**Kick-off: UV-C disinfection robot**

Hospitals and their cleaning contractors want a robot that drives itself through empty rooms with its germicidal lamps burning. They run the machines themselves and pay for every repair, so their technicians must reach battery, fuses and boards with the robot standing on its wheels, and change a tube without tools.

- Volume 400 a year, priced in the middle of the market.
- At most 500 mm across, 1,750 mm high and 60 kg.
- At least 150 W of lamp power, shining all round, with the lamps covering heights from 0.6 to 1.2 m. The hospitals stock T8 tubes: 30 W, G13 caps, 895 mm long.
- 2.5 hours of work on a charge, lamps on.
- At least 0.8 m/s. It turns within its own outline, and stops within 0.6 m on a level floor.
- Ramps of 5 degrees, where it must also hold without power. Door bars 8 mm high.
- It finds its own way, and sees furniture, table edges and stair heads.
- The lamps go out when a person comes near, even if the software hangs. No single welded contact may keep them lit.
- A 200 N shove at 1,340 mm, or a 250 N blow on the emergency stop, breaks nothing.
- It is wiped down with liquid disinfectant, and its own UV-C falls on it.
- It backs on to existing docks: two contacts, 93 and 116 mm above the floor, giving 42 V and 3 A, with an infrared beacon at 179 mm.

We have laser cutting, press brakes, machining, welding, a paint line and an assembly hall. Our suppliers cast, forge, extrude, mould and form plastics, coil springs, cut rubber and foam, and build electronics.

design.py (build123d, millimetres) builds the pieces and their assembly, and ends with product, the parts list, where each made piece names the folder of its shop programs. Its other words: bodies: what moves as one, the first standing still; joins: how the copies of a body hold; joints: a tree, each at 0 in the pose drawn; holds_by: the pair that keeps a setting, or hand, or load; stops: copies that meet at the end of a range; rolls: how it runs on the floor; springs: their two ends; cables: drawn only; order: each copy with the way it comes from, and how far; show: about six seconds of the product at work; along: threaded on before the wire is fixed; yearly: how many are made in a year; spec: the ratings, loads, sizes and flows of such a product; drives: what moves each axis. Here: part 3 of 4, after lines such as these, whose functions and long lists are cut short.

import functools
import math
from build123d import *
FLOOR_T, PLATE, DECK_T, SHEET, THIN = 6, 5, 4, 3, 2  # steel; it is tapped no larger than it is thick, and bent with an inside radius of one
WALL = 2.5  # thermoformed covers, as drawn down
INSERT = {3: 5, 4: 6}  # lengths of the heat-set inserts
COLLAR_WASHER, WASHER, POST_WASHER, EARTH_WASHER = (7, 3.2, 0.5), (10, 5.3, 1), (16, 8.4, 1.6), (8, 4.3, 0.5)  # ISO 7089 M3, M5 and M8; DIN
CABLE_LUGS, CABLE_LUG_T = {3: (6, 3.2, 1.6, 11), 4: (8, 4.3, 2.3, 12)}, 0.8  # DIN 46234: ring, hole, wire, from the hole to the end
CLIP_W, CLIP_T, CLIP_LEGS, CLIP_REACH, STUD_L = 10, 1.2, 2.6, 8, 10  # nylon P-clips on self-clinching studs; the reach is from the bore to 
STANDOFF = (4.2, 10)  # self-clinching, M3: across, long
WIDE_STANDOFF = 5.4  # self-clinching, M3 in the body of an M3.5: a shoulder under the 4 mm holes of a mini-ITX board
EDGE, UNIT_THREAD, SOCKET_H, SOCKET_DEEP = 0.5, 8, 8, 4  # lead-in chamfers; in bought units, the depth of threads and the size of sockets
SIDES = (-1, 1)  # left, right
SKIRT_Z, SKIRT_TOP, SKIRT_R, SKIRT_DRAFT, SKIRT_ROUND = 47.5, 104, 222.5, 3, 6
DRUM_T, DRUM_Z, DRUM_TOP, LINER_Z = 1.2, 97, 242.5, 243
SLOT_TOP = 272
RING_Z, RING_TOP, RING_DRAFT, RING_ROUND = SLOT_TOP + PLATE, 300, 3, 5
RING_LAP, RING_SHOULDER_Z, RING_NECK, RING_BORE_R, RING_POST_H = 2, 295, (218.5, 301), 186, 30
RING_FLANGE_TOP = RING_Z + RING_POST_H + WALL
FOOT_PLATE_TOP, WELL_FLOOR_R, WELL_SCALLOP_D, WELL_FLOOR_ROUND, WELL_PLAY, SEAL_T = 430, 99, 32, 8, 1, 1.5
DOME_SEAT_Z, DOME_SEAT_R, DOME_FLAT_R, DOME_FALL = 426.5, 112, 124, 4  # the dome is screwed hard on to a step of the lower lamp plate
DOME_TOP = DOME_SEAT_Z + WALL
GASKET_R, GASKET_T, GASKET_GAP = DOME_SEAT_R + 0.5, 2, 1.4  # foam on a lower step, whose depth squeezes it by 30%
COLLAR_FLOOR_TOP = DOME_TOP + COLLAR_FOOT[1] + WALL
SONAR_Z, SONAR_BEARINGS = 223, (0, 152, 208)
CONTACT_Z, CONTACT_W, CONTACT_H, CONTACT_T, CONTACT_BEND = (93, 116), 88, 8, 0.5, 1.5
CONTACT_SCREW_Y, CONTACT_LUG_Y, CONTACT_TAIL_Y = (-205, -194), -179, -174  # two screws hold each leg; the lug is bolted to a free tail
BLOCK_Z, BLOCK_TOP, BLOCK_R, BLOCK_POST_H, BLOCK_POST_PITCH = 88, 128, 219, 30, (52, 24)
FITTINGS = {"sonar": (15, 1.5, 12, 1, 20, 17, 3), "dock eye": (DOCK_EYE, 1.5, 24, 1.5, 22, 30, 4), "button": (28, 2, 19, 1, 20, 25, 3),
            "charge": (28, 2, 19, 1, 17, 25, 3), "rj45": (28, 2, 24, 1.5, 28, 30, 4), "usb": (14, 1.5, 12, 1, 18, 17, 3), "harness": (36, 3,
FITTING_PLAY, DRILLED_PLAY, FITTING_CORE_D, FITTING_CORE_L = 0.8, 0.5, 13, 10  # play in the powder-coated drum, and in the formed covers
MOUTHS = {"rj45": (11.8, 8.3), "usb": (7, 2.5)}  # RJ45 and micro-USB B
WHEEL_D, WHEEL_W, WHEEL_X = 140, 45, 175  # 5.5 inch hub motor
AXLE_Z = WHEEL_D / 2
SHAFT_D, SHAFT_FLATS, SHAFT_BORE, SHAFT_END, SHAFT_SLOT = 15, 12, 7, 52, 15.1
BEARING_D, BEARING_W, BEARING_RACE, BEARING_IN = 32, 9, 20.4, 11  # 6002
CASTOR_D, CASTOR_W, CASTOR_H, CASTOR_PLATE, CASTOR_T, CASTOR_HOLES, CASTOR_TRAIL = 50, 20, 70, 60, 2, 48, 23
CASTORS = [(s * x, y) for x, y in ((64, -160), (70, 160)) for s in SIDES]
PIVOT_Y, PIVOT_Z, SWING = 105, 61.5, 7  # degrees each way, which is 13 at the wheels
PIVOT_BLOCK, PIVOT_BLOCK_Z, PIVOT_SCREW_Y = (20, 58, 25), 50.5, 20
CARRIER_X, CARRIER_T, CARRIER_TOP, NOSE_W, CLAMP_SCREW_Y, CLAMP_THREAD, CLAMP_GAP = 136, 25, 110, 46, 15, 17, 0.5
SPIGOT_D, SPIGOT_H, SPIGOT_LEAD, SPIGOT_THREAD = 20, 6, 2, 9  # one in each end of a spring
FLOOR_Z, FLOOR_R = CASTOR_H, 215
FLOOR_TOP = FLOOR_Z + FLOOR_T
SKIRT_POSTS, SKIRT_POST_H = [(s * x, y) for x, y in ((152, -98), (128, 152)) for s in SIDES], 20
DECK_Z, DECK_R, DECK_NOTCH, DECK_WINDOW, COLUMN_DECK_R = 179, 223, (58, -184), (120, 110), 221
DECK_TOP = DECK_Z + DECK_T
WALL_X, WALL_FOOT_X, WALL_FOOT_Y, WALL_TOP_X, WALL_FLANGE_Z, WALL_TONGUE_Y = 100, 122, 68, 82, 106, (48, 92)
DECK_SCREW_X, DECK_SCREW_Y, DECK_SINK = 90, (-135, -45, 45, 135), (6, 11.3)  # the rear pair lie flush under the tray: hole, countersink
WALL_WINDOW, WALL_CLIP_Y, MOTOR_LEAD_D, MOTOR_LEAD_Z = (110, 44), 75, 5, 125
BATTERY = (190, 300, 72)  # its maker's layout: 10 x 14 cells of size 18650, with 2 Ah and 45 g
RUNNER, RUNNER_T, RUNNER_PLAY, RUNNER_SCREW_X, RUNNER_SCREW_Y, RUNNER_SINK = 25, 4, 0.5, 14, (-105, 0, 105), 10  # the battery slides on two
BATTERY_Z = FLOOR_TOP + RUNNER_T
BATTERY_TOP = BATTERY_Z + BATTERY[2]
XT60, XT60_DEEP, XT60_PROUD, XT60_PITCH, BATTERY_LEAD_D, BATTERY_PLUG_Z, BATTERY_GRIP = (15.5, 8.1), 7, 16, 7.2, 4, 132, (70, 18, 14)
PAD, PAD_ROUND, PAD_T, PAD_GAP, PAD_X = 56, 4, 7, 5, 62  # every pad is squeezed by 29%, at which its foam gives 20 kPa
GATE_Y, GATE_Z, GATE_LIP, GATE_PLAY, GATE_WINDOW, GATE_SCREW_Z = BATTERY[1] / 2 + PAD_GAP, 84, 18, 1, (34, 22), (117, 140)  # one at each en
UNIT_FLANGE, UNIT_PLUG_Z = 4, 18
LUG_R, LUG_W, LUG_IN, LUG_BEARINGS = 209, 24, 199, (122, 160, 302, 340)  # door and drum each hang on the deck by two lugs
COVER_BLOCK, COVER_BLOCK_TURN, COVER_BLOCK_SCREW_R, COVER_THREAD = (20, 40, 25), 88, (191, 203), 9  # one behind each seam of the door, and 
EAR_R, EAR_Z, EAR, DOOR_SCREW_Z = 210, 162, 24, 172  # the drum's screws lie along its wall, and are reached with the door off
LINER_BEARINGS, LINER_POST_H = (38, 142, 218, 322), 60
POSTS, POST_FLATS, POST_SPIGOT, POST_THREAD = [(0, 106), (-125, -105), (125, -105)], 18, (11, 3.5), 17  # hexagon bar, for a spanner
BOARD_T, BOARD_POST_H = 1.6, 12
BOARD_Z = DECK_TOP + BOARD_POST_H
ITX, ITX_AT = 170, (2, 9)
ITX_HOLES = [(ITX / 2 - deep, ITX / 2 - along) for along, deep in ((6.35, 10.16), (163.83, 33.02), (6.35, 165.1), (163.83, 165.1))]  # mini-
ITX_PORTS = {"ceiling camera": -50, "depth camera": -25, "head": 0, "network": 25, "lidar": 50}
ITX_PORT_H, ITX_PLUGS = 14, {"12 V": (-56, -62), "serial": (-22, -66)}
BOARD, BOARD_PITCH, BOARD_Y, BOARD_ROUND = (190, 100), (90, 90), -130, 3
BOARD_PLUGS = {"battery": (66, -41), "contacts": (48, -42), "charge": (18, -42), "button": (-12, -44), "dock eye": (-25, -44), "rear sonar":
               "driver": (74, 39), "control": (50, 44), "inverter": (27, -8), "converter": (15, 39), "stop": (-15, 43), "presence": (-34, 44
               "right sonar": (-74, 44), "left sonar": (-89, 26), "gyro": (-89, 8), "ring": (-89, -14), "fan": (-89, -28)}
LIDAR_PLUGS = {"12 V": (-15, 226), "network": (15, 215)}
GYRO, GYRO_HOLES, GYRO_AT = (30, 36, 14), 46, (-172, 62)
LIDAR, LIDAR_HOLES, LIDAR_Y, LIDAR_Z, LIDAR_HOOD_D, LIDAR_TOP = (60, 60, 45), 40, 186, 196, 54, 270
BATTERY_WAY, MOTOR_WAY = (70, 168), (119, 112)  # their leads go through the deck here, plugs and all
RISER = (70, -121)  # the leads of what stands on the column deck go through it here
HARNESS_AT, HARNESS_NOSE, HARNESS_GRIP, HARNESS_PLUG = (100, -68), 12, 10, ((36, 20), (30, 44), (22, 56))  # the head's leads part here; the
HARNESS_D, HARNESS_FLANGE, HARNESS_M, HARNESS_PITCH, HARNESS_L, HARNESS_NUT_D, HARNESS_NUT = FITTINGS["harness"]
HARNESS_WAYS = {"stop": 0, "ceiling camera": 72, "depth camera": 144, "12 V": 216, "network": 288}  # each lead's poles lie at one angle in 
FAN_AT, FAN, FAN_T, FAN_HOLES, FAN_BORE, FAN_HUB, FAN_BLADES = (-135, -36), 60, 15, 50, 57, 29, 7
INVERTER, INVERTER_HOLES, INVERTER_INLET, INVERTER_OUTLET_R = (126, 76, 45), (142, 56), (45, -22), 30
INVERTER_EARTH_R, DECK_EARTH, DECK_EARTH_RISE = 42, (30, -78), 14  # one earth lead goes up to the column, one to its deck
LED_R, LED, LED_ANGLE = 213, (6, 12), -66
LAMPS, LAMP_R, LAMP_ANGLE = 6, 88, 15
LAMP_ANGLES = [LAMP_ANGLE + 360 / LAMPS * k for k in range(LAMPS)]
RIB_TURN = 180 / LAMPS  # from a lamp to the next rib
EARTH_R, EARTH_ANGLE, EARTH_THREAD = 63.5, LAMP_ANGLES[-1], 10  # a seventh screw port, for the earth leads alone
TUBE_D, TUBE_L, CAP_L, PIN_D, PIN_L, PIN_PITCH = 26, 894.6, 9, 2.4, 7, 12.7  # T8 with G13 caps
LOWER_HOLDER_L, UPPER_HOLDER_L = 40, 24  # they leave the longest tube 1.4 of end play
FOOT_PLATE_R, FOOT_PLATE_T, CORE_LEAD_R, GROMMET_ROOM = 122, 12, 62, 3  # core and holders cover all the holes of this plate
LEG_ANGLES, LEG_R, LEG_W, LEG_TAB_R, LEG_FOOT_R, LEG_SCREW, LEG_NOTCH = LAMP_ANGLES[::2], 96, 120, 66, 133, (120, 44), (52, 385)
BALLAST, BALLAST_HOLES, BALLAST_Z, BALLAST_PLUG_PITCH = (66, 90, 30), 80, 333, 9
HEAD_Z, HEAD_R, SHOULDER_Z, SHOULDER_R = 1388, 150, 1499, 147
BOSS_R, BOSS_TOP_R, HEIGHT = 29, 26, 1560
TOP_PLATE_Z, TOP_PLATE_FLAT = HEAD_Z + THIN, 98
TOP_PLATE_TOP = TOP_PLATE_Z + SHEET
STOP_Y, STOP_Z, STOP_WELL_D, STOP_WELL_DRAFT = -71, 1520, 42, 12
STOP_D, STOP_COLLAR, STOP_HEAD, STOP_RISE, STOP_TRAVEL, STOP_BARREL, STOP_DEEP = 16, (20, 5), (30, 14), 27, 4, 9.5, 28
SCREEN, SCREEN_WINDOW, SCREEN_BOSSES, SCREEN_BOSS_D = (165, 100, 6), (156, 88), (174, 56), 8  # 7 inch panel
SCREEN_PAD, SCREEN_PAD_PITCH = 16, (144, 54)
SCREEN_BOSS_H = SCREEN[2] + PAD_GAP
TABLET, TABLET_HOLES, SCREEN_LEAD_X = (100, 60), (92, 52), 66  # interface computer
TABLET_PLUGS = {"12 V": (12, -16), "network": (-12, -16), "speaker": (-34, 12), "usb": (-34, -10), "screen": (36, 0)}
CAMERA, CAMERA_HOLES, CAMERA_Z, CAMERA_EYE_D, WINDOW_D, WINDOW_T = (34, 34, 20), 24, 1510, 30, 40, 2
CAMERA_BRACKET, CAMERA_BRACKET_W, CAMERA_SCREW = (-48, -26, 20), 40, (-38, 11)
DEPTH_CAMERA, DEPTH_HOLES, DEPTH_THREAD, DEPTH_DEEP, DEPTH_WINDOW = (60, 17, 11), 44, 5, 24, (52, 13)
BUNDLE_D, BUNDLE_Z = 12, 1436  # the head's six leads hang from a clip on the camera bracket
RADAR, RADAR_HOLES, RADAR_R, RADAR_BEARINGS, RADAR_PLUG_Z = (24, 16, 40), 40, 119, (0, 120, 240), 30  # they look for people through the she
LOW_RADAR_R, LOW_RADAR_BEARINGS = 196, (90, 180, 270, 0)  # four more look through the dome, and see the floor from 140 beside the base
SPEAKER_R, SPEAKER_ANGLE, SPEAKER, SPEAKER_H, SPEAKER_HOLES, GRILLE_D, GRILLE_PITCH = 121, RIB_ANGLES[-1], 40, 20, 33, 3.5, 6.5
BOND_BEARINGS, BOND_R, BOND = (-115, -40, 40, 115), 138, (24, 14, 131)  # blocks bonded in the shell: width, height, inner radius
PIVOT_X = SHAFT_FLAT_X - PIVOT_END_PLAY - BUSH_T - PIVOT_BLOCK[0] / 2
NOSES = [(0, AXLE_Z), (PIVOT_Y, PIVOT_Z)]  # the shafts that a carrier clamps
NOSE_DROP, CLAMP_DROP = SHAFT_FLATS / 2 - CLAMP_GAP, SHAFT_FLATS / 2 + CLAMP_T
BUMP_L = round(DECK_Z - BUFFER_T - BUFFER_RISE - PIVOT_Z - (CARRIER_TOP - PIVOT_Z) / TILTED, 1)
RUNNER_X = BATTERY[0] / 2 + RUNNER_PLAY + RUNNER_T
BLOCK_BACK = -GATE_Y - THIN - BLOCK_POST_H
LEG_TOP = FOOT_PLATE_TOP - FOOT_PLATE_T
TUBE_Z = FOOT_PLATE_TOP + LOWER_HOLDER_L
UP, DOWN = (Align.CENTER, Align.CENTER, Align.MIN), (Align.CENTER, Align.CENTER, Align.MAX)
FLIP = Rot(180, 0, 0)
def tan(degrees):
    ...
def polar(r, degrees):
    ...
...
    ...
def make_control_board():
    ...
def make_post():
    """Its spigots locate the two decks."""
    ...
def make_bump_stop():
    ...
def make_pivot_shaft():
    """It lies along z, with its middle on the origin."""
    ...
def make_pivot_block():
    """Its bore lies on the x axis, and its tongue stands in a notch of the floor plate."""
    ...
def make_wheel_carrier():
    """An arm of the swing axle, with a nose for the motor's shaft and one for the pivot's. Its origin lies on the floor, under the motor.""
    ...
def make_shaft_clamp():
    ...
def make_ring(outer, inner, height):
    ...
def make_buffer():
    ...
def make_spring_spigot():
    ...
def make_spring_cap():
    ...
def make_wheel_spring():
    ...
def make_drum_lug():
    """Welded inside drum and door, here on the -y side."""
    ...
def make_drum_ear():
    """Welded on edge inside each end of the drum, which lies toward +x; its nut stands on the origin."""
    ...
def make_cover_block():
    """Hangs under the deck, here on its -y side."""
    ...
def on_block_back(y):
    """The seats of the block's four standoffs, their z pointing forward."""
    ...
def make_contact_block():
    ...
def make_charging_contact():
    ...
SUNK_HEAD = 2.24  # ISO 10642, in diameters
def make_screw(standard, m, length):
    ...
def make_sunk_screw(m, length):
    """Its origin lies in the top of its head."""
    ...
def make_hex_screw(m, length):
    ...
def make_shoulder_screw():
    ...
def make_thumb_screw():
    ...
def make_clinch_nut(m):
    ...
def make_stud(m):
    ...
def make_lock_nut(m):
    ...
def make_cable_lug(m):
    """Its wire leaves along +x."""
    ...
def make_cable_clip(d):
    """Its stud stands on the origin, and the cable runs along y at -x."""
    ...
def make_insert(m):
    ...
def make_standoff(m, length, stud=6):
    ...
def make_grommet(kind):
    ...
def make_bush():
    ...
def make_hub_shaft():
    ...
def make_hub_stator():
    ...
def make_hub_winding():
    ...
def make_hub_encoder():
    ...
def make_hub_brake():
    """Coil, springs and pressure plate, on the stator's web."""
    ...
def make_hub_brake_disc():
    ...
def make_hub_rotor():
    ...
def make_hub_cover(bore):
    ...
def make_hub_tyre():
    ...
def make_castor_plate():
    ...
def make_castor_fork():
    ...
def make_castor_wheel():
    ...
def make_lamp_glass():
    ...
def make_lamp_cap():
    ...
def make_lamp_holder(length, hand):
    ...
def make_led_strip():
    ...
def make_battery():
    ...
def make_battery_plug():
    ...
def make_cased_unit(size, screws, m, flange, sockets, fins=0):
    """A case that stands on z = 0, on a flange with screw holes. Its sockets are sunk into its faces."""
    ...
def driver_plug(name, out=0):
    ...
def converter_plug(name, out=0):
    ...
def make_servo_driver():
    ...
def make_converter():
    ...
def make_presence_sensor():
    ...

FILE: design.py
def make_inverter():
    plugs = [(*p, INVERTER[2]) for p in (INVERTER_INLET, polar(INVERTER_EARTH_R, EARTH_ANGLE), *(polar(INVERTER_OUTLET_R, a) for a in LEG_ANGLES))]
    return make_cased_unit(INVERTER, grid(INVERTER_HOLES), 4, UNIT_FLANGE, [*plugs, (DECK_EARTH[0], -INVERTER[1] / 2, DECK_EARTH_RISE)])


def make_ballast():
    return make_cased_unit(BALLAST, BALLAST_SCREWS, 3, SHEET, [(k * BALLAST_PLUG_PITCH, BALLAST[1] / 2, BALLAST[2] / 2) for k in range(-2, 3)])


def make_inertial_sensor():
    return make_cased_unit(GYRO, [(0, s * GYRO_HOLES / 2) for s in SIDES], 3, THIN, [(0, 0, GYRO[2])])


def make_computer():
    with BuildPart() as computer:  # mini-ITX
        with BuildSketch():
            Rectangle(ITX, ITX)
            add(holes(ITX_HOLES, 4), mode=Mode.SUBTRACT)
        extrude(amount=BOARD_T)
        with Locations((0, 0, BOARD_T)):
            with Locations(*[(ITX / 2 - 10, y) for y in ITX_PORTS.values()]):
                Box(20, 16, ITX_PORT_H, align=UP)  # RJ45 and USB
            with Locations(*ITX_PLUGS.values()):
                Box(12, 10, SOCKET_H, align=UP)
            with Locations((-58, 10)):
                Box(30, 68, 5, align=UP)  # memory
            with Locations((0, 62)):
                Box(52, 30, 4, align=UP)  # drive and wireless card
    return computer.part


def make_computer_sink():
    with BuildPart() as sink:
        Box(70, 70, 26, align=UP)
        with Locations((0, 0, 5)):
            with GridLocations(6, 0, 11, 1):
                Box(4, 70, 26, align=UP, mode=Mode.SUBTRACT)
    return sink.part


def make_tablet():
    with BuildPart() as tablet:
        with BuildSketch():
            RectangleRounded(*TABLET, 3)
            add(holes(grid(TABLET_HOLES), 3.2), mode=Mode.SUBTRACT)
        extrude(amount=BOARD_T)
        with Locations((0, 0, BOARD_T)):
            with Locations(*TABLET_PLUGS.values()):
                Box(12, 10, SOCKET_H, align=UP)
            with Locations((0, 10)):
                Box(22, 22, 5, align=UP)
    return tablet.part


def make_screen():
    with BuildPart() as screen:
        with BuildSketch():
            RectangleRounded(*SCREEN[:2], 2)
        extrude(amount=-SCREEN[2])
    return screen.part


def make_lidar():
    with BuildPart() as lidar:
        with BuildSketch():
            RectangleRounded(*LIDAR[:2], 6)
        extrude(amount=LIDAR[2])
        Cylinder(LIDAR_HOOD_D / 2, LIDAR_TOP - LIDAR_Z, align=UP)  # the mirror turns under this hood
        fillet(lidar.edges().group_by(Axis.Z)[-1], 3)
        extrude(holes(grid((LIDAR_HOLES, LIDAR_HOLES)), 3), UNIT_THREAD, mode=Mode.SUBTRACT)
        with Locations(*[(x, -LIDAR[1] / 2, z - LIDAR_Z) for x, z in LIDAR_PLUGS.values()]):
            Box(*[2 * SOCKET_DEEP] * 3, mode=Mode.SUBTRACT)
    return lidar.part


def make_camera():
    with BuildPart() as camera:
        with BuildSketch():
            RectangleRounded(*CAMERA[:2], 5)
        extrude(amount=CAMERA[2])
        Cylinder(9, HEIGHT - CAMERA_Z - 8, align=UP)  # lens
        extrude(holes(CAMERA_SCREWS, 3), UNIT_THREAD, mode=Mode.SUBTRACT)
        with Locations((CAMERA[0] / 2, 0, CAMERA[2] / 2)):
            Box(*[2 * SOCKET_DEEP] * 3, mode=Mode.SUBTRACT)
    return camera.part


def make_depth_camera():
    """Faces +z."""
    with BuildPart() as camera:
        with BuildSketch():
            RectangleRounded(*DEPTH_CAMERA[:2], 4)
        extrude(amount=DEPTH_CAMERA[2])
        with Locations((0, 0, DEPTH_CAMERA[2])):
            with GridLocations(18, 0, 3, 1):  # two lenses, and the projector between them
                Cylinder(3, 0.5, align=DOWN, mode=Mode.SUBTRACT)
        extrude(holes(DEPTH_SCREWS, 3), DEPTH_THREAD, mode=Mode.SUBTRACT)
        with Locations((-DEPTH_CAMERA[0] / 2, 0, DEPTH_CAMERA[2] / 2)):
            Box(*[2 * SOCKET_DEEP] * 3, mode=Mode.SUBTRACT)
    return camera.part


def make_speaker():
    """Faces -z."""
    with BuildPart() as speaker:
        with BuildSketch():
            RectangleRounded(SPEAKER, SPEAKER, 3)
            add(holes(grid((SPEAKER_HOLES, SPEAKER_HOLES)), 3.2), mode=Mode.SUBTRACT)
        extrude(amount=2)
        with Locations((0, 0, 2)):
            Cone(SPEAKER / 2 - 2, SPEAKER / 2 - 6, 8, align=UP)
        with Locations((0, 0, SPEAKER_H)):
            Cylinder(SPEAKER / 2 - 5, 10, align=DOWN)  # magnet
        Cone(SPEAKER / 2 - 4, 6, 6, align=UP, mode=Mode.SUBTRACT)
    return speaker.part


def make_fan_frame():
    """It stands on its inlet and blows toward +z."""
    with BuildPart() as frame:
        with BuildSketch():
            RectangleRounded(FAN, FAN, 4)
            Circle(FAN_BORE / 2, mode=Mode.SUBTRACT)
            add(holes(grid((FAN_HOLES, FAN_HOLES)), 4.3), mode=Mode.SUBTRACT)
        extrude(amount=FAN_T)
        with BuildSketch(Plane.XY.offset(FAN_T)):  # the motor's base on its struts
            Circle(FAN_HUB / 2)
            with PolarLocations(0, 3, -90):
                Rectangle(FAN / 2 - 1, 4, align=(Align.MIN, Align.CENTER))
        extrude(amount=-2.4)
    return frame.part


def make_fan_rotor():
    height = FAN_T - 3.3
    with BuildPart() as rotor:
        with Locations((0, 0, 0.5 + height / 2)):
            Cylinder(FAN_HUB / 2, height)
            with PolarLocations((FAN_HUB + FAN_BORE) / 4 - 2, FAN_BLADES):
                Box((FAN_BORE - FAN_HUB) / 2, 14, 1, rotation=(42, 0, 0))
    return rotor.part


# ================================================================ bought: panel fittings. The panel's face is z = 0
def make_fitting(kind):
    face, height, thread, _, length, *_ = FITTINGS[kind]
    with BuildPart() as fitting:
        with BuildSketch():
            RectangleRounded(face, face, 6) if kind == "dock eye" else Circle(face / 2)
        extrude(amount=height)
        chamfer(fitting.edges().group_by(Axis.Z)[-1], 0.8)
        Cylinder(thread / 2, length, align=DOWN)
        with BuildSketch(Plane.XY.offset(height)):
            if kind in MOUTHS:
                Rectangle(*MOUTHS[kind])
            elif kind in ("button", "charge"):
                Circle(FITTING_CORE_D / 2)
            else:
                Circle(face / 2 - 3)
        extrude(amount=-0.3 if kind in ("sonar", "dock eye") else -FITTING_CORE_L, mode=Mode.SUBTRACT)
    return fitting.part


def make_fitting_core(kind):
    with BuildPart() as core:
        with Locations((0, 0, FITTINGS[kind][1])):
            Cylinder(FITTING_CORE_D / 2, FITTING_CORE_L, align=DOWN)
            if kind == "charge":
                Cylinder(2.9, FITTING_CORE_L - 1, align=DOWN, mode=Mode.SUBTRACT)  # takes a 5.5 x 2.5 plug
                with Locations((0, 0, -1)):
                    Cylinder(1.25, FITTING_CORE_L - 1, align=DOWN)
    return core.part


def make_harness_socket():
    """The plug's ring screws on to its nose."""
    with BuildPart() as body:  # its contacts are not drawn
        Cylinder(HARNESS_D / 2, HARNESS_FLANGE, align=UP)
        with Locations((0, 0, -HARNESS_L)):
            Cylinder(HARNESS_M / 2, HARNESS_L + HARNESS_FLANGE + HARNESS_NOSE, align=UP)
            Cylinder(HARNESS_M / 2 - 4, SOCKET_DEEP, align=UP, mode=Mode.SUBTRACT)
    return body.part


def make_harness_plug():
    """The rim of its ring lies on z = 0."""
    with BuildPart() as plug:
        for across, high in HARNESS_PLUG:
            Cylinder(across / 2, high, align=UP)
        Cylinder(HARNESS_M / 2, HARNESS_GRIP, align=UP, mode=Mode.SUBTRACT)
        with Locations((0, 0, HARNESS_PLUG[-1][1])):
            Cylinder(BUNDLE_D / 2 + 1, SOCKET_DEEP, align=DOWN, mode=Mode.SUBTRACT)
    return plug.part


def make_ring_nut(thread, across, height):
    with BuildPart() as nut:
        Cylinder(across / 2, height, align=DOWN)
        with PolarLocations(across / 2, 6, 30):
            Cylinder(1, height, align=DOWN, mode=Mode.SUBTRACT)
        Cylinder(thread / 2, height, align=DOWN, mode=Mode.SUBTRACT)
    return nut.part


def make_fitting_nut(kind):
    return make_ring_nut(FITTINGS[kind][2], *FITTINGS[kind][5:])


def nut_seat(seat, kind, wall):
    """Where a fitting's nut bears on the hollow side of a round wall."""
    r = math.hypot(seat.origin.X, seat.origin.Y)
    return seat.location * Pos(0, 0, math.sqrt((r - wall) ** 2 - (FITTINGS[kind][5] / 2) ** 2) - r)


def make_stop_body():
    with BuildPart() as body:
        Cylinder(STOP_COLLAR[0] / 2, STOP_COLLAR[1], align=UP)
        Cylinder(STOP_D / 2, STOP_BARREL, align=DOWN)
        with Locations((0, 0, STOP_COLLAR[1])):
            Cylinder(0.41 * STOP_D + 0.15, STOP_TRAVEL + 0.8, align=DOWN, mode=Mode.SUBTRACT)  # the head's stem slides here
    return body.part


def make_stop_head():
    with BuildPart() as head:
        with Locations((0, 0, STOP_RISE)):
            Cylinder(STOP_HEAD[0] / 2, STOP_HEAD[1], align=DOWN)
        fillet(head.edges().group_by(Axis.Z)[-1], STOP_HEAD[1] / 2)
        fillet(head.edges().group_by(Axis.Z)[0], 1.5)
        with Locations((0, 0, STOP_COLLAR[1] - 0.8)):
            Cylinder(0.41 * STOP_D, STOP_RISE - STOP_COLLAR[1] - 2, align=UP)
    return head.part


def make_stop_contacts():
    with BuildPart() as contacts:
        with Locations((0, 0, -STOP_BARREL)):
            Box(STOP_COLLAR[0], STOP_COLLAR[0], 6, align=DOWN)
            Box(17.6, 17.8, STOP_DEEP - STOP_BARREL, align=DOWN)
        with Locations((0, 0, -STOP_DEEP)):
            with GridLocations(8.8, 13, 2, 2):
                Box(2.8, 0.5, 6, align=DOWN)
    return contacts.part


# ================================================================ where the copies lie
def above(points, z):
    return [Pos(*p, z) for p in points]


def below(points, z):
    return [Pos(*p, z) * FLIP for p in points]


def cap_screw(m, length):
    return make_screw("ISO4762", m, length)


def button_screw(m, length):
    return make_screw("ISO7380", m, length)


HANDS = [Rot(0, 0, 0), Rot(0, 0, 180)]  # right, left: both sides have the same pieces
HUBS = [hand * Pos(WHEEL_X, 0, AXLE_Z) * Rot(0, -90, 0) for hand in HANDS]
CARRIERS = above(SPRINGS, 0)
PIVOT_BLOCKS = [Pos(0, PIVOT_Y, PIVOT_Z) * hand * Pos(PIVOT_X, 0) for hand in HANDS]
CLAMPS = [at * Pos(0, y, z - CLAMP_DROP) for y, z in NOSES for at in CARRIERS]  # the motors', then the pivot's

SPIGOTS = above(SPRINGS, CARRIER_TOP) + below(SPRINGS, DECK_TOP)
CASTOR_SEATS = [Pos(*p, FLOOR_Z) * Rot(0, 0, 90) for p in CASTORS]
GATE_SEATS = [hand * Pos(x, GATE_Y, z) * Rot(-90, 0, 0) for hand in HANDS for x, z in GATE_SCREWS]  # front, then rear
PADS = [hand * Pos(s * PAD_X, GATE_Y, (BATTERY_Z + BATTERY_TOP) / 2) * Rot(90, 0, 0) for hand in HANDS for s in SIDES]
EARS = [Rot(0, 0, b) * Plane((s * COVER_BLOCK[0] / 2, -EAR_R, EAR_Z), (0, -1, 0), (s, 0, 0)).location for b, s in zip(COVER_BEARINGS, SIDES)]
RADAR_SEATS = [Rot(0, 0, b) * Pos(0, -RADAR_R, TOP_PLATE_Z) for b in RADAR_BEARINGS]
LOW_RADAR_SEATS = [Rot(0, 0, b) * Pos(0, -LOW_RADAR_R, RING_FLANGE_TOP) for b in LOW_RADAR_BEARINGS]
HARNESS_PLUG_Z = RING_Z + HARNESS_FLANGE + HARNESS_NOSE - HARNESS_GRIP
LEGS = [Rot(0, 0, a) for a in LEG_ANGLES]
BALLAST_SEATS = [on_wall(a + 90, LEG_R + SHEET, BALLAST_Z).location for a in LEG_ANGLES]
LAMP_SEATS = [Rot(0, 0, a) * Pos(LAMP_R, 0) for a in LAMP_ANGLES]
BRACKET_SEAT = SCREEN_FACE.location * Pos(0, 0, -WALL - SCREEN_BOSS_H) * FLIP
SCREEN_PADS = [SCREEN_FACE.location * at for at in below(grid(SCREEN_PAD_PITCH), -WALL - SCREEN[2])]
TABLET_SEAT = BRACKET_SEAT * Pos(0, 0, STANDOFF[1])
DEPTH_SEAT = BRACKET_SEAT * DEPTH_TAB.location
STOP_SEAT = Pos(0, STOP_Y, STOP_Z)
# Seats of lugs and clips: z is the screw or stud. Earth: column deck, foot and top of the column, head floor
EARTH_SEATS = [Plane(at, (*polar(1, way), 0), (0, 0, z)).location for at, way, z in (
    ((*DECK_EARTH, RING_Z), 90, 1), ((*EARTH_PORT, LEG_TOP), EARTH_ANGLE + 180, -1), ((*EARTH_PORT, TOP_PLATE_TOP), -90, 1), ((*HEAD_EARTH, TOP_PLATE_Z), 90, 1))]
EARTH_LUGS = [at * Pos(0, 0, EARTH_WASHER[2]) for at in EARTH_SEATS]
CONTACT_LUGS = [Plane((CONTACT_W / 2 + CONTACT_T, CONTACT_LUG_Y, z), way, (1, 0, 0)).location for z, way in zip(CONTACT_Z, ((0, 1, 1), (0, 0, 1)))]
CLIP_SEATS = [*(Plane((s * (WALL_X + THIN), WALL_CLIP_Y, WALL_STUD_Z), (0, 0, 1), (s, 0, 0)).location for s in (1, -1)),
              Plane((CAMERA_BRACKET[1] + THIN, -BUNDLE_STUD_Y, BUNDLE_Z), (0, -1, 0), (1, 0, 0)).location]

if __name__ == "__main__":
    castor_plate, castor_fork, castor_wheel, pad, wall = make_castor_plate(), make_castor_fork(), make_castor_wheel(), make_foam_pad(), make_side_wall()
    carrier, bush, clamp, pivot_block, buffer, spring = make_wheel_carrier(), make_bush(), make_shaft_clamp(), make_pivot_block(), make_buffer(), make_wheel_spring()
    spigot, bump_stop, runner, gate, runner_screw = make_spring_spigot(), make_bump_stop(), make_battery_runner(), make_battery_gate(), make_sunk_screw(4, 8)
    cover_block, ear, radar, deck_grommet, post_washer = make_cover_block(), make_drum_ear(), make_presence_sensor(), make_grommet("deck"), make_ring(*POST_WASHER)
    shaft, stator, winding, encoder, rotor, tyre = make_hub_shaft(), make_hub_stator(), make_hub_winding(), make_hub_encoder(), make_hub_rotor(), make_hub_tyre()
    inner_cover, outer_cover = make_hub_cover(SHAFT_D + 0.4), make_hub_cover(0)
    inner_ring, outer_ring = make_ring(BEARING_RACE, SHAFT_D, BEARING_W), make_ring(BEARING_D, BEARING_RACE + 0.1, BEARING_W)
    post, lug, contact, sonar, sonar_nut = make_post(), make_drum_lug(), make_charging_contact(), make_fitting("sonar"), make_fitting_nut("sonar")
    leg, reflector, glass, cap, block = make_pedestal_leg(), make_reflector(), make_lamp_glass(), make_lamp_cap(), make_bond_block()
    lower_holder, upper_holder, ballast = make_lamp_holder(LOWER_HOLDER_L, 1), make_lamp_holder(UPPER_HOLDER_L, -1), make_ballast()
    washer, lead_grommet, core_grommet, tablet_post = make_ring(*WASHER), make_grommet("lead"), make_grommet("core"), make_ring(STANDOFF[0], 3, STANDOFF[1])
    clinch_nut, insert, computer_post = make_clinch_nut(5), {m: make_insert(m) for m in INSERT}, make_ring(WIDE_STANDOFF, 3, BOARD_POST_H)
    board_post, skirt_post, liner_post, block_post = make_ring(STANDOFF[0], 3, BOARD_POST_H), make_standoff(4, SKIRT_POST_H), make_standoff(4, LINER_POST_H), make_standoff(4, BLOCK_POST_H, 8)
    stud, lock_nut, cable_lug = ({m: make(m) for m in (3, 4)} for make in (make_stud, make_lock_nut, make_cable_lug))
    screen_pad, earth_washer, motor_clip = make_screen_pad(), make_ring(*EARTH_WASHER), make_cable_clip(MOTOR_LEAD_D)
    brake, brake_disc, spring_cap, spring_cap_screw, flush_screw = make_hub_brake(), make_hub_brake_disc(), make_spring_cap(), make_hex_screw(4, 40), make_sunk_screw(5, 10)
    tray_pin, thumb_screw, ring_post, collar_foot, collar_washer = make_shoulder_screw(), make_thumb_screw(), make_standoff(3, RING_POST_H), make_collar_foot(), make_ring(*COLLAR_WASHER)
    dome_grip = make_dome_grip()
    assembly = Compound(children=[
        Pos(0, 0, FLOOR_Z) * make_floor_plate(),  # Floor plate-1
        *[at * castor_plate for at in CASTOR_SEATS],  # Castor plate
        *[at * castor_fork for at in CASTOR_SEATS],  # Castor fork
        *[at * castor_wheel for at in CASTOR_SEATS],  # Castor wheel
        *[at * washer for at in below(CASTOR_SCREWS, FLOOR_Z - CASTOR_T)],  # Castor washer
        *[at * cap_screw(5, 8) for at in below(CASTOR_SCREWS, FLOOR_Z - CASTOR_T - WASHER[2])],  # Castor screw
        *[hand * wall for hand in HANDS],  # Side wall
        *[at * clinch_nut for at in below(DECK_SCREWS, DECK_Z - THIN)],  # Wall nut
        *[at * Pos(0, 0, -THIN) * FLIP * clinch_nut for at in GATE_SEATS],  # Flange nut
        *[at * cap_screw(6, 8) for at in above(WALL_SCREWS, FLOOR_TOP + THIN)],  # Foot screw
        *[at * Pos(0, 0, -THIN) * stud[4] for at in CLIP_SEATS + EARTH_SEATS[3:]],  # Stud
        *[at * motor_clip for at in CLIP_SEATS[:2]],  # Motor lead clip
        CLIP_SEATS[2] * make_cable_clip(BUNDLE_D),  # Head lead clip-1
        *[at * Pos(0, 0, CLIP_LEGS) * lock_nut[4] for at in CLIP_SEATS],  # Clip nut
        *[hand * Pos(-RUNNER_X, 0, FLOOR_TOP) * runner for hand in HANDS],  # Battery runner
        *[at * runner_screw for at in above(RUNNER_SCREWS, BATTERY_Z - (RUNNER_SINK - 4 * SUNK_HEAD) / 2)],  # Runner screw
        Pos(0, 0, BATTERY_Z) * make_battery(),  # Battery-1
        BATTERY_SOCKET.location * make_battery_plug(),  # Battery plug-1
        *[hand * gate for hand in HANDS],  # Battery gate
        *[at * pad for at in PADS],  # Foam pad
        *[at * Pos(0, 0, THIN) * cap_screw(5, 8) for at in GATE_SEATS],  # Gate screw

        *[at * pivot_block for at in PIVOT_BLOCKS],  # Pivot block
        *[at * Pos(PIVOT_BLOCK[0] / 2, 0) * Rot(0, 90, 0) * bush for at in PIVOT_BLOCKS],  # Pivot bush
        *[at * cap_screw(6, 20) for at in above(PIVOT_SCREWS, FLOOR_TOP + THIN)],  # Pivot screw
        Pos(0, PIVOT_Y, PIVOT_Z) * Rot(0, 90, 0) * make_pivot_shaft(),  # Pivot shaft-1
        *[at * carrier for at in CARRIERS],  # Wheel carrier
        *[at * clamp for at in CLAMPS],  # Shaft clamp
        *[at * Pos(0, s * CLAMP_SCREW_Y) * FLIP * cap_screw(6, 25) for at in CLAMPS for s in SIDES],  # Clamp screw
        *[at * shaft for at in HUBS],  # Motor shaft
        *[at * stator for at in HUBS],  # Motor stator
        *[at * end * Pos(0, 0, BEARING_IN) * winding for at in HUBS for end in (Location(), FLIP)],  # Motor winding
        *[at * Pos(0, 0, 2) * encoder for at in HUBS],  # Motor encoder
        *[at * FLIP * Pos(0, 0, 2) * brake for at in HUBS],  # Motor brake
        *[at * FLIP * Pos(0, 0, BEARING_IN) * brake_disc for at in HUBS],  # Motor brake disc
        *[at * end * Pos(0, 0, BEARING_IN) * inner_ring for at in HUBS for end in (Location(), FLIP)],  # Bearing inner ring
        *[at * end * Pos(0, 0, BEARING_IN) * outer_ring for at in HUBS for end in (Location(), FLIP)],  # Bearing outer ring
        *[at * rotor for at in HUBS],  # Motor rotor
        *[at * inner_cover for at in HUBS],  # Motor inner cover
        *[at * FLIP * outer_cover for at in HUBS],  # Motor outer cover
        *[at * tyre for at in HUBS],  # Tyre
        *[at * spring for at in above(SPRINGS, CARRIER_TOP)],  # Wheel spring
        *[at * spigot for at in SPIGOTS],  # Spring spigot
        *[at * Pos(0, 0, SPIGOT_H) * cap_screw(4, 12) for at in SPIGOTS],  # Spigot screw
        *[at * spring_cap for at in above(SPRINGS, DECK_TOP)],  # Spring cap
        *[at * spring_cap_screw for at in above(SPRING_CAP_SCREWS, DECK_TOP + DECK_T)],  # Spring cap screw
        *[at * bump_stop for at in above(BUFFERS, DECK_Z - BUMP_L)],  # Bump stop
        *[at * cap_screw(6, 16) for at in above(BUFFERS, DECK_TOP)],  # Bump stop screw
        *[at * buffer for at in above(BUFFERS, FLOOR_TOP) + below(BUFFERS, DECK_Z - BUMP_L)],  # Buffer

        Pos(0, 0, DECK_Z) * make_electronics_deck(),  # Electronics deck-1
        *[at * cap_screw(5, 8) for at in above(PROUD_SCREWS, DECK_TOP)],  # Deck screw
        *[at * flush_screw for at in above(FLUSH_SCREWS, DECK_TOP - (DECK_SINK[1] - 5 * SUNK_HEAD) / 2)],  # Flush deck screw
        *[at * deck_grommet for at in above(DECK_WAYS, DECK_TOP)],  # Deck grommet
        *[at * post for at in above(POSTS, DECK_TOP)],  # Post
        *[at * post_washer for at in below(POSTS, DECK_Z) + above(POSTS, RING_Z)],  # Post washer
        *[at * cap_screw(8, 16) for at in below(POSTS, DECK_Z - POST_WASHER[2]) + above(POSTS, RING_Z + POST_WASHER[2])],  # Post screw
        DRIVER_SEAT * make_servo_driver(),  # Servo driver-1
        CONVERTER_SEAT * make_converter(),  # Converter-1
        *[at * cap_screw(4, 8) for at in above(UNIT_SCREWS, DECK_TOP + UNIT_FLANGE)],  # Unit screw
        Pos(0, 0, DECK_TOP) * make_electronics_tray(),  # Electronics tray-1
        *[at * tray_pin for at in above(TRAY_PINS, DECK_TOP)],  # Tray shoulder screw
        *[at * thumb_screw for at in above(TRAY_SCREWS, DECK_TOP + THIN)],  # Tray thumb screw
        *[at * computer_post for at in above(ITX_POSTS, DECK_TOP)],  # Computer standoff
        *[at * board_post for at in above(BOARD_POSTS, DECK_TOP)],  # Board standoff
        Pos(*ITX_AT, BOARD_Z) * make_computer(),  # Navigation computer-1
        Pos(*ITX_AT, BOARD_Z + BOARD_T) * make_computer_sink(),  # Computer heat sink-1
        Pos(0, BOARD_Y, BOARD_Z) * make_control_board(),  # Control board-1
        *[at * button_screw(3, 6) for at in above(ITX_POSTS + BOARD_POSTS, BOARD_Z + BOARD_T)],  # Board screw
        Pos(*GYRO_AT, DECK_TOP) * make_inertial_sensor(),  # Inertial sensor-1
        *[at * button_screw(3, 6) for at in above(GYRO_SCREWS, DECK_TOP + THIN)],  # Sensor screw
        Pos(0, LIDAR_Y) * make_lidar_bracket(),  # Lidar bracket-1
        Pos(0, LIDAR_Y, LIDAR_Z) * make_lidar(),  # Lidar-1
        *[at * cap_screw(3, 8) for at in below(grid((LIDAR_HOLES, LIDAR_HOLES), (0, LIDAR_Y)), LIDAR_Z - THIN)],  # Lidar screw
        *[at * cap_screw(4, 6) for at in above(LIDAR_FEET, DECK_TOP + THIN)],  # Lidar foot screw

        Location() * make_drum(),  # Drum-1
        Location() * make_door(),  # Door-1
        *[Rot(0, 0, b) * Pos(0, 0, DECK_TOP) * lug for b in LUG_BEARINGS],  # Drum lug
        *[at * ear for at in EARS],  # Drum ear
        *[at * Pos(0, 0, THIN) * clinch_nut for at in EARS],  # Ear nut
        *[Rot(0, 0, b) * cover_block for b in COVER_BEARINGS],  # Cover block
        *[at * cap_screw(4, 12) for at in above(COVER_BLOCK_SCREWS, DECK_TOP)],  # Cover block screw
        *[at * Pos(0, 0, -COVER_BLOCK[0]) * FLIP * cap_screw(5, 25) for at in EARS],  # Drum screw
        *[seat.location * button_screw(4, 8) for seat in DOOR_SCREWS],  # Door screw
        Location() * make_contact_block(),  # Contact block-1
        *[at * block_post for at in on_block_back(BLOCK_BACK)],  # Block standoff
        *[at * button_screw(4, 8) for at in on_block_back(-GATE_Y)],  # Block screw
        *[Pos(0, 0, z) * contact for z in CONTACT_Z],  # Charging contact
        *[at * Pos(0, 0, CONTACT_T) * button_screw(3, 8) for at in CONTACT_SCREWS],  # Contact screw
        *[at * cable_lug[3] for at in CONTACT_LUGS],  # Contact lug
        *[at * Pos(0, 0, CABLE_LUG_T) * button_screw(3, 8) for at in CONTACT_LUGS],  # Lug screw
        *[at * Pos(0, 0, -CONTACT_T) * FLIP * lock_nut[3] for at in CONTACT_LUGS],  # Lug nut
        *[seat.location * sonar for seat in SONAR_SEATS],  # Ultrasonic sensor
        *[nut_seat(seat, "sonar", DRUM_T) * sonar_nut for seat in SONAR_SEATS],  # Ultrasonic sensor nut
        DOCK_EYE_SEAT.location * make_fitting("dock eye"),  # Dock sensor-1
        nut_seat(DOCK_EYE_SEAT, "dock eye", DRUM_T) * make_fitting_nut("dock eye"),  # Dock sensor nut-1
        PORT_SEAT.location * make_fitting("rj45"),  # Network socket-1
        nut_seat(PORT_SEAT, "rj45", DRUM_T) * make_fitting_nut("rj45"),  # Network socket nut-1
        *[at * liner_post for at in above(LINER_POSTS, DECK_TOP)],  # Liner standoff
        Location() * make_slot_liner(),  # Slot liner-1
        *[at * button_screw(4, 8) for at in above(LINER_POSTS, LINER_Z + WALL)],  # Liner screw
        *[at * skirt_post for at in below(SKIRT_POSTS, FLOOR_Z)],  # Skirt standoff
        Location() * make_skirt(),  # Skirt-1
        *[at * button_screw(4, 8) for at in below(SKIRT_POSTS, SKIRT_Z)],  # Skirt screw
        BUTTON_SEAT.location * make_fitting("button"),  # Power switch-1
        BUTTON_SEAT.location * make_fitting_core("button"),  # Power switch button-1
        nut_seat(BUTTON_SEAT, "button", WALL) * make_fitting_nut("button"),  # Power switch nut-1
        CHARGE_SEAT.location * make_fitting("charge"),  # Charging socket-1
        CHARGE_SEAT.location * make_fitting_core("charge"),  # Charging socket core-1
        nut_seat(CHARGE_SEAT, "charge", WALL) * make_fitting_nut("charge"),  # Charging socket nut-1

        Pos(0, 0, SLOT_TOP) * make_column_deck(),  # Column deck-1
        Pos(*RISER, RING_Z) * make_grommet("riser"),  # Riser grommet-1
        HARNESS_SEAT.location * make_harness_socket(),  # Harness socket-1
        Pos(*HARNESS_AT, SLOT_TOP) * make_fitting_nut("harness"),  # Harness socket nut-1
        Pos(*HARNESS_AT, HARNESS_PLUG_Z) * make_harness_plug(),  # Harness plug-1
        Pos(0, 0, RING_Z) * make_inverter(),  # Inverter-1
        *[at * cap_screw(4, 8) for at in above(grid(INVERTER_HOLES), RING_Z + UNIT_FLANGE)],  # Inverter screw
        Pos(*FAN_AT, RING_Z) * make_fan_frame(),  # Fan frame-1
        Pos(*FAN_AT, RING_Z) * make_fan_rotor(),  # Fan rotor-1
        *[at * cap_screw(4, 20) for at in above(FAN_SCREWS, RING_Z + FAN_T)],  # Fan screw
        *[at * leg for at in LEGS],  # Pedestal leg
        *[at * cap_screw(5, 8) for at in above(LEG_SCREWS, RING_Z + SHEET)],  # Leg screw
        *[at * ballast for at in BALLAST_SEATS],  # Ballast
        *[at * Pos(*p, SHEET) * cap_screw(3, 6) for at in BALLAST_SEATS for p in BALLAST_SCREWS],  # Ballast screw
        *[at * ring_post for at in above(RING_HOLES, RING_Z)],  # Ring standoff
        Location() * make_light_ring(),  # Light ring-1
        Rot(0, 0, LED_ANGLE) * Pos(0, 0, RING_Z) * make_led_strip(),  # LED strip-1
        *[at * button_screw(3, 10) for at in above(RING_HOLES, RING_FLANGE_TOP + THIN)],  # Ring screw
        Pos(0, 0, DOME_SEAT_Z - GASKET_GAP) * make_well_gasket(),  # Well gasket-1
        Location() * make_dome(),  # Dome-1
        *[hand * dome_grip for hand in HANDS],  # Dome grip
        *[at * button_screw(4, 8) for at in GRIP_SEATS],  # Dome grip screw
        Location() * make_collar(),  # Collar-1
        *[at * collar_foot for at in above(COLLAR_SCREWS, DOME_TOP)],  # Collar foot
        *[at * collar_washer for at in above(COLLAR_SCREWS, COLLAR_FLOOR_TOP)],  # Collar washer
        *[at * button_screw(3, 12) for at in above(COLLAR_SCREWS, COLLAR_FLOOR_TOP + COLLAR_WASHER[2])],  # Collar screw

        Pos(0, 0, LEG_TOP) * make_lower_lamp_plate(),  # Lower lamp plate-1
        Pos(0, 0, FOOT_PLATE_TOP) * make_column_core(),  # Column core-1
        Pos(0, 0, FOOT_PLATE_TOP) * make_well_seal(),  # Well seal-1
        *[at * cap_screw(6, 30) for at in below(PORTS, LEG_TOP - SHEET)],  # Lower core screw
        *[at * cap_screw(6, 20) for at in above(PORTS, TOP_PLATE_TOP)],  # Core screw
        *[Rot(0, 0, a) * Pos(0, 0, FOOT_PLATE_TOP + SEAL_T) * reflector for a in LAMP_ANGLES],  # Reflector
        *[at * Pos(0, 0, FOOT_PLATE_TOP) * lower_holder for at in LAMP_SEATS],  # Lower lamp holder
        *[at * Pos(0, 0, TOP_PLATE_Z) * FLIP * upper_holder for at in LAMP_SEATS],  # Upper lamp holder
        *[at * cap_screw(3, 18) for at in below(HOLDER_SCREWS, LEG_TOP)],  # Lower holder screw
        *[at * cap_screw(3, 10) for at in above(HOLDER_SCREWS, TOP_PLATE_TOP)],  # Holder screw
        *[at * Pos(0, 0, TUBE_Z) * glass for at in LAMP_SEATS],  # UV-C lamp
        *[at * end * cap for at in LAMP_SEATS for end in (Pos(0, 0, TUBE_Z), Pos(0, 0, TUBE_Z + TUBE_L) * FLIP)],  # Lamp cap
        *[at * lead_grommet for at in above(CORE_LEADS, LEG_TOP + SHEET) + above(CORE_LEADS, TOP_PLATE_TOP)],  # Lead grommet
        *[Pos(0, 0, z) * core_grommet for z in (LEG_TOP + SHEET, TOP_PLATE_TOP)],  # Core grommet
        *[at * earth_washer for at in EARTH_SEATS],  # Earth washer
        *[at * cable_lug[4] for at in EARTH_LUGS],  # Earth lug
        EARTH_LUGS[0] * Pos(0, 0, CABLE_LUG_T) * cap_screw(4, 6),  # Deck earth screw-1
        EARTH_LUGS[1] * Pos(0, 0, CABLE_LUG_T) * cap_screw(4, 20),  # Lower earth screw-1
        EARTH_LUGS[2] * Pos(0, 0, CABLE_LUG_T) * cap_screw(4, 12),  # Column earth screw-1
        EARTH_LUGS[3] * Pos(0, 0, CABLE_LUG_T) * lock_nut[4],  # Earth nut-1

        Pos(0, 0, HEAD_Z) * make_head_floor(),  # Head floor-1
        Pos(0, 0, TOP_PLATE_Z) * make_upper_lamp_plate(),  # Upper lamp plate-1
        Location() * make_camera_bracket(),  # Camera bracket-1
        *[at * cap_screw(3, 6) for at in above(CAMERA_FEET, TOP_PLATE_TOP + THIN)],  # Bracket screw
        Pos(0, 0, CAMERA_Z) * make_camera(),  # Ceiling camera-1
        *[at * cap_screw(3, 8) for at in below(CAMERA_SCREWS, CAMERA_Z - THIN)],  # Camera screw
        Rot(0, 0, SPEAKER_ANGLE) * Pos(SPEAKER_R, 0, TOP_PLATE_Z) * make_speaker(),  # Speaker-1
        *[at * stud[3] for at in above(SPEAKER_SCREWS, HEAD_Z)],  # Speaker stud
        *[at * lock_nut[3] for at in above(SPEAKER_SCREWS, TOP_PLATE_Z + 2)],  # Speaker nut
        *[at * radar for at in RADAR_SEATS + LOW_RADAR_SEATS],  # Presence sensor
        *[at * stud[3] for at in above(RADAR_SCREWS, HEAD_Z)],  # Presence sensor stud
        *[at * lock_nut[3] for at in above(RADAR_SCREWS, TOP_PLATE_Z + THIN)],  # Presence sensor nut
        Location() * make_head_shell(),  # Head shell-1
        Pos(0, 0, HEIGHT - WALL - WINDOW_T) * make_camera_window(),  # Camera window-1
        *[Rot(0, 0, b) * Pos(0, 0, TOP_PLATE_Z) * block for b in BOND_BEARINGS],  # Bond block
        *[at * insert[4] for at in below(BOND_SCREWS, TOP_PLATE_Z)],  # Shell insert
        *[at * button_screw(4, 8) for at in below(BOND_SCREWS, HEAD_Z)],  # Shell screw
        STOP_SEAT * make_stop_body(),  # Emergency stop body-1
        STOP_SEAT * make_stop_head(),  # Emergency stop head-1
        STOP_SEAT * Pos(0, 0, -WALL) * make_ring_nut(STOP_D, STOP_COLLAR[0], 4),  # Emergency stop nut-1
        STOP_SEAT * make_stop_contacts(),  # Emergency stop contacts-1

        USB_SEAT.location * make_fitting("usb"),  # USB socket-1
        nut_seat(USB_SEAT, "usb", WALL) * make_fitting_nut("usb"),  # USB socket nut-1
        SCREEN_FACE.location * make_screen_housing(),  # Screen housing-1
        SCREEN_FACE.location * Pos(0, 0, -WALL) * make_screen(),  # Touch screen-1
        *[at * screen_pad for at in SCREEN_PADS],  # Screen pad
        BRACKET_SEAT * make_screen_bracket(),  # Screen bracket-1
        DEPTH_SEAT * make_depth_camera(),  # Depth camera-1
        *[DEPTH_SEAT * at * button_screw(3, 6) for at in below(DEPTH_SCREWS, -THIN)],  # Depth camera screw
        *[BRACKET_SEAT * at * insert[3] for at in above(grid(SCREEN_BOSSES), 0)],  # Housing insert
        *[BRACKET_SEAT * at * button_screw(3, 6) for at in above(grid(SCREEN_BOSSES), THIN)],  # Screen screw
        *[BRACKET_SEAT * at * tablet_post for at in above(grid(TABLET_HOLES), 0)],  # Interface standoff
        TABLET_SEAT * make_tablet(),  # Interface computer-1
        *[TABLET_SEAT * at * button_screw(3, 6) for at in above(grid(TABLET_HOLES), BOARD_T)],  # Interface screw
    ])


# ================================================================ harness
def laid(d, corners, body="chassis"):
    """Points and directions of a cable that runs from corner to corner, bent at four diameters where there is room."""
    points = [Vector(c) for c in corners]
    ways = [(b - a).normalized() for a, b in zip(points, points[1:])]
    room = [(b - a).length * (0.97 if k in (0, len(ways) - 1) else 0.49) for k, (a, b) in enumerate(zip(points, points[1:]))]
    through = [(points[0], ways[0])]
    for k, (point, before, after) in enumerate(zip(points[1:], ways, ways[1:])):
        reach = min(4 * d * max(tan(before.get_angle(after) / 2), 0.3), room[k], room[k + 1])
        through += [(point - before * reach, before), (point + after * reach, after)]
    return [[body, [round(v, 2) for v in p], [round(v, 3) for v in way]] for p, way in through + [(points[-1], ways[-1])]]


def cable(d, *corners, finish="black rubber"):
    return {"d": d, "finish": finish, "through": laid(d, corners)}


def socket(name, level, pin=0):
    """Down from a level into a plug of the control board; a single wire goes to its pin."""
    x, y = BOARD_PLUGS[name]
    return (x + pin, BOARD_Y + y, level), (x + pin, BOARD_Y + y, BOARD_Z + BOARD_T)


def tail(seat, kind, length):
    """Out of the back of a panel fitting."""
    return [seat.from_local_coords((0, 0, -FITTINGS[kind][4] - by)) for by in (0, length)]


def rise(corner, level):
    return corner[0], corner[1], level


def from_port(name, x, level):
    """Out of a port of the computer, and up to a level."""
    start = (ITX_AT[0] + ITX / 2, ITX_AT[1] + ITX_PORTS[name], BOARD_Z + BOARD_T + ITX_PORT_H / 2)
    return start, (x, *start[1:]), (x, start[1], level)


def to_computer(name, level):
    x, y, _ = Vector(ITX_AT) + Vector(ITX_PLUGS[name])
    return (x, y, level), (x, y, BOARD_Z + BOARD_T + SOCKET_H)


def from_converter(name, length):
    return [tuple((CONVERTER_SEAT * Pos(converter_plug(name, by))).position) for by in (-SOCKET_DEEP, length)]


def to_lidar(name):
    x, z = LIDAR_PLUGS[name]
    return [(x, LIDAR_Y - LIDAR[1] / 2 - by, z) for by in (20, -SOCKET_DEEP)]


def to_driver(name, length):
    return [tuple((DRIVER_SEAT * Pos(driver_plug(name, by))).position) for by in (length, -SOCKET_DEEP)]


def to_radar(seat, s, length):
    return [tuple((seat * Pos(s * RADAR[0] / 4, RADAR[1] / 2 + by, RADAR_PLUG_Z)).position) for by in (length, -SOCKET_DEEP)]


def to_tablet(name, length):
    return [(TABLET_SEAT * Pos(*TABLET_PLUGS[name], BOARD_T + SOCKET_H + by)).position for by in (length, 0)]


def riser(angle, low, high):
    """One of the ways round the grommet's bore."""
    x, y, _ = Vector(RISER) + Vector(polar(8, angle))
    return (x, y, low), (x, y, high)


def to_harness_socket(name, level):
    x, y, _ = Vector(HARNESS_AT) + Vector(polar(7, HARNESS_WAYS[name]))
    return (x, y, level), (x, y, RING_Z - HARNESS_L + SOCKET_DEEP)


def from_harness_plug(name, level):
    x, y, _ = Vector(HARNESS_AT) + Vector(polar(4, HARNESS_WAYS[name]))
    return (x, y, HARNESS_PLUG_Z + HARNESS_PLUG[-1][1] - SOCKET_DEEP), (x, y, level)


def up_the_core(k, low, high):
    """The six leads gather in the clip."""
    angle = 60 * k
    clip = Vector(CAMERA_BRACKET[1] + THIN + CLIP_T + BUNDLE_D / 2, 0) + Vector(polar(4, angle))
    way = polar(6, angle)
    return rise(way, low), rise(way, TOP_PLATE_TOP + 7), (clip.X, clip.Y, BUNDLE_Z - 11), (clip.X, clip.Y, high)


def from_lug(at, m, length):
    """Out of a cable lug's barrel."""
    _, _, wire, end = CABLE_LUGS[m]
    return [tuple((at * Pos(end + by, 0, wire / 2 + CABLE_LUG_T)).position) for by in (0, length)]


def earth_leads():
    deck, foot, top, floor = (from_lug(at, 4, length) for at, length in zip(EARTH_LUGS, (8, EARTH_R - CABLE_LUGS[4][3] - INVERTER_EARTH_R, 8, 5)))
    side = [(DECK_EARTH[0], by - INVERTER[1] / 2, RING_Z + DECK_EARTH_RISE) for by in (-4, SOCKET_DEEP)]
    runs = ([*deck, *side], [*foot, rise(foot[1], RING_Z + INVERTER[2] - SOCKET_DEEP)], [*top, (HEAD_EARTH[0], -88, TOP_PLATE_TOP + 6), *floor[::-1]])
    return [cable(3, *run, finish="#9acd32 plastic") for run in runs]


def motor_cable(s, *onward):
    """From the windings through the hollow shaft, up beside the carrier, in a free arch to its clip, and up through the deck."""
    x, way = WALL_X + THIN + CLIP_T + MOTOR_LEAD_D / 2, (s * MOTOR_WAY[0], MOTOR_WAY[1])
    moving = laid(MOTOR_LEAD_D, [(s * (WHEEL_X - 7), 0, AXLE_Z), (s * (x + 1), 0, AXLE_Z), (s * (x + 1), 0, 100)], "axle")
    fixed = laid(MOTOR_LEAD_D, [(s * x, 38, MOTOR_LEAD_Z + 10), (s * x, 58, MOTOR_LEAD_Z), (s * x, way[1], MOTOR_LEAD_Z), rise(way, DECK_Z - 12), rise(way, onward[0][2]), *onward])
    return {"d": MOTOR_LEAD_D, "finish": "black rubber", "through": moving + fixed}


def battery_lead(s, finish):
    """One core of 2.5 mm2: from the plug up through the deck, and back to the control board."""
    pin, y = s * XT60_PITCH / 2, BATTERY[1] / 2 + XT60_PROUD
    way, reach, level = (BATTERY_WAY[0] + pin, BATTERY_WAY[1]), y + 24 - pin, 232
    return cable(BATTERY_LEAD_D, (pin, BATTERY[1] / 2 - XT60_DEEP, BATTERY_PLUG_Z), (pin, reach, BATTERY_PLUG_Z), (way[0], reach, BATTERY_PLUG_Z + 3), rise(way, DECK_Z - 14), rise(way, level), (42 + pin, 110, level),
                 (42 + pin, -128, level), *socket("battery", level, pin), finish=finish)


def driver_lead(s, finish):
    """One core of 1.5 mm2."""
    pin, level = s * XT60_PITCH / 2, 232
    end = [(x - 2 * s, y, z) for x, y, z in to_driver("37 V", 26 - 2 * s)]
    return cable(3, *socket("driver", level - 2 * s, pin)[::-1], (92, -165, level - 2 * s), (160, -135, level - 2 * s), rise(end[0], level - 2 * s), *end, finish=finish)


def lamp_leads(angle):
    """Of one ballast: its three-core supply, and both ends of its two lamps."""
    r, top, level = LEG_R + SHEET + BALLAST[2] / 2, BALLAST_Z + BALLAST[1] / 2 - SOCKET_DEEP, LEG_NOTCH[1] + 8
    inner, outer = BALLAST_PLUG_PITCH, 2 * BALLAST_PLUG_PITCH
    own, other = (LAMP_R, 0), polar(LAMP_R, 2 * RIB_TURN)
    runs = [[(r, -outer, top), (r, -outer, level), (60, -outer, level), (INVERTER_OUTLET_R, 0, level), (INVERTER_OUTLET_R, 0, RING_Z + INVERTER[2] - SOCKET_DEEP)],
            [(r, 0, top), (r, 0, level + 3), rise(own, level + 3), rise(own, FOOT_PLATE_TOP + 4)],
            [(r, outer, top), (r, outer, level), (70, outer, level), rise(other, level), rise(other, FOOT_PLATE_TOP + 4)]]
    for s, lamp in zip(SIDES, (own, other)):
        way = polar(CORE_LEAD_R, s * RIB_TURN)
        runs.append([(r, s * inner, top), (r, s * inner, level + 7), (80, s * inner, level + 7), rise(way, level + 7), rise(way, HEAD_Z + 25), rise(lamp, HEAD_Z + 25), rise(lamp, TOP_PLATE_Z - 4)])
    return [cable(3 if k else 4, *[turned(p, angle) for p in run], finish="white plastic") for k, run in enumerate(runs)]


def base_leads():
    """The plugs along the control board's rear edge are pulled with the tray in. Its other leads lie in loops that let the tray out by 150,
    which bares the whole board; those of the computer let it out by 230."""
    minus, plus = from_lug(CONTACT_LUGS[0], 3, 8), from_lug(CONTACT_LUGS[1], 3, 10)
    button, charge, eye = tail(BUTTON_SEAT, "button", 20), tail(CHARGE_SEAT, "charge", 23), tail(DOCK_EYE_SEAT, "dock eye", 9)
    units = DECK_TOP + UNIT_PLUG_Z
    twelve, computer, feed, head = (from_converter(*way) for way in (("lidar", 36), ("computer", 26), ("37 V", 50), ("head", 40)))
    return [
        battery_lead(1, "red rubber"), battery_lead(-1, "black rubber"),
        cable(2, *plus, (42, -194, 165), (42, -194, 216), *socket("contacts", 216, -2), finish="red rubber"),
        cable(2, *minus, rise(minus[1], 135), (50, -194, 165), (50, -194, 216), *socket("contacts", 216, 2)),
        cable(3, *charge, rise(tuple(charge[1]), 140), (18, -194, 165), (18, -194, 216), *socket("charge", 216)),
        cable(2.5, *button, rise(tuple(button[1]), 140), (-16, -188, 165), (-16, -188, 218), *socket("button", 218)),
        cable(2.5, (*GYRO_AT, DECK_TOP + GYRO[2] - SOCKET_DEEP), rise(GYRO_AT, 220), (-165, 125, 220), (-135, 120, 220), (-140, -70, 220), (-110, -82, 220), (-106, -112, 220), *socket("gyro", 220)),
        cable(2.5, *to_computer("serial", 218)[::-1], *socket("computer", 218)),
        cable(5, *feed, rise(feed[1], 245), (-65, 30, 245), (0, 20, 245), *socket("converter", 245), finish="red rubber"),
        cable(5, *computer, rise(computer[1], 234), (-110, 85, 234), (-50, 85, 234), *to_computer("12 V", 234)),
        cable(3, *twelve, rise(twelve[1], 226), (-60, 112, 226), (LIDAR_PLUGS["12 V"][0], 118, 226), *to_lidar("12 V")),
        cable(4, *from_port("lidar", 104, 228), (-35, 5, 228), (-42, 65, 228), (30, 85, 227), (LIDAR_PLUGS["network"][0] + 12, 118, 218), *to_lidar("network"), finish="blue plastic"),
        driver_lead(1, "red rubber"), driver_lead(-1, "black rubber"),
        cable(3, *socket("control", 218)[::-1], (48, -20, 218), (76, -20, 218), (76, -62, 218), (130, -76, 208), (150, -92, units), *to_driver("control", 26)),
        motor_cable(1, (150, 122, units), *to_driver("right motor", 40)),
        motor_cable(-1, (-80, 140, units), (90, 140, units), (140, 95, units + 10), *to_driver("left motor", 22)),
        # the leads of drum and door have 150 of slack, which lets a hand in to their plugs
        cable(2.5, *eye, rise(tuple(eye[1]), 207), (-85, -194, 207), (-90, -180, 222), (-40, -186, 222), *socket("dock eye", 222)),
        cable(2.5, *tail(SONAR_SEATS[0], "sonar", 13), (55, -208, SONAR_Z), (60, -188, 236), *socket("rear sonar", 236)),
        cable(2.5, *tail(SONAR_SEATS[1], "sonar", 35), (150, 60, 238), (20, 70, 238), (-74, 30, 238), *socket("right sonar", 238)),
        cable(2.5, *tail(SONAR_SEATS[2], "sonar", 35), (-205, 70, 229), (-205, -60, 229), (-100, -70, 229), *socket("left sonar", 229)),
        cable(4, *from_port("network", 120, 228), (200, -15, 228), (200, 48, 228), (125, 42, 224), *tail(PORT_SEAT, "rj45", 50)[::-1], finish="blue plastic"),
        # to the harness socket in the column deck
        cable(4, *from_port("head", 120, 238), (170, -20, 238), (155, -62, 238), *to_harness_socket("network", 238), finish="blue plastic"),
        cable(4, *socket("stop", 238)[::-1], (-15, -15, 238), (125, -15, 238), *to_harness_socket("stop", 238), finish="yellow plastic"),
        cable(4, *head, rise(head[1], 260), (20, -45, 260), (60, -70, 244), *to_harness_socket("12 V", 244)),
        cable(4, *from_port("depth camera", 112, 233), (185, -40, 233), (172, -85, 233), *to_harness_socket("depth camera", 233)),
        cable(4, *from_port("ceiling camera", 104, 228), (205, -28, 220), (200, -62, 220), *to_harness_socket("ceiling camera", 224)),
    ]
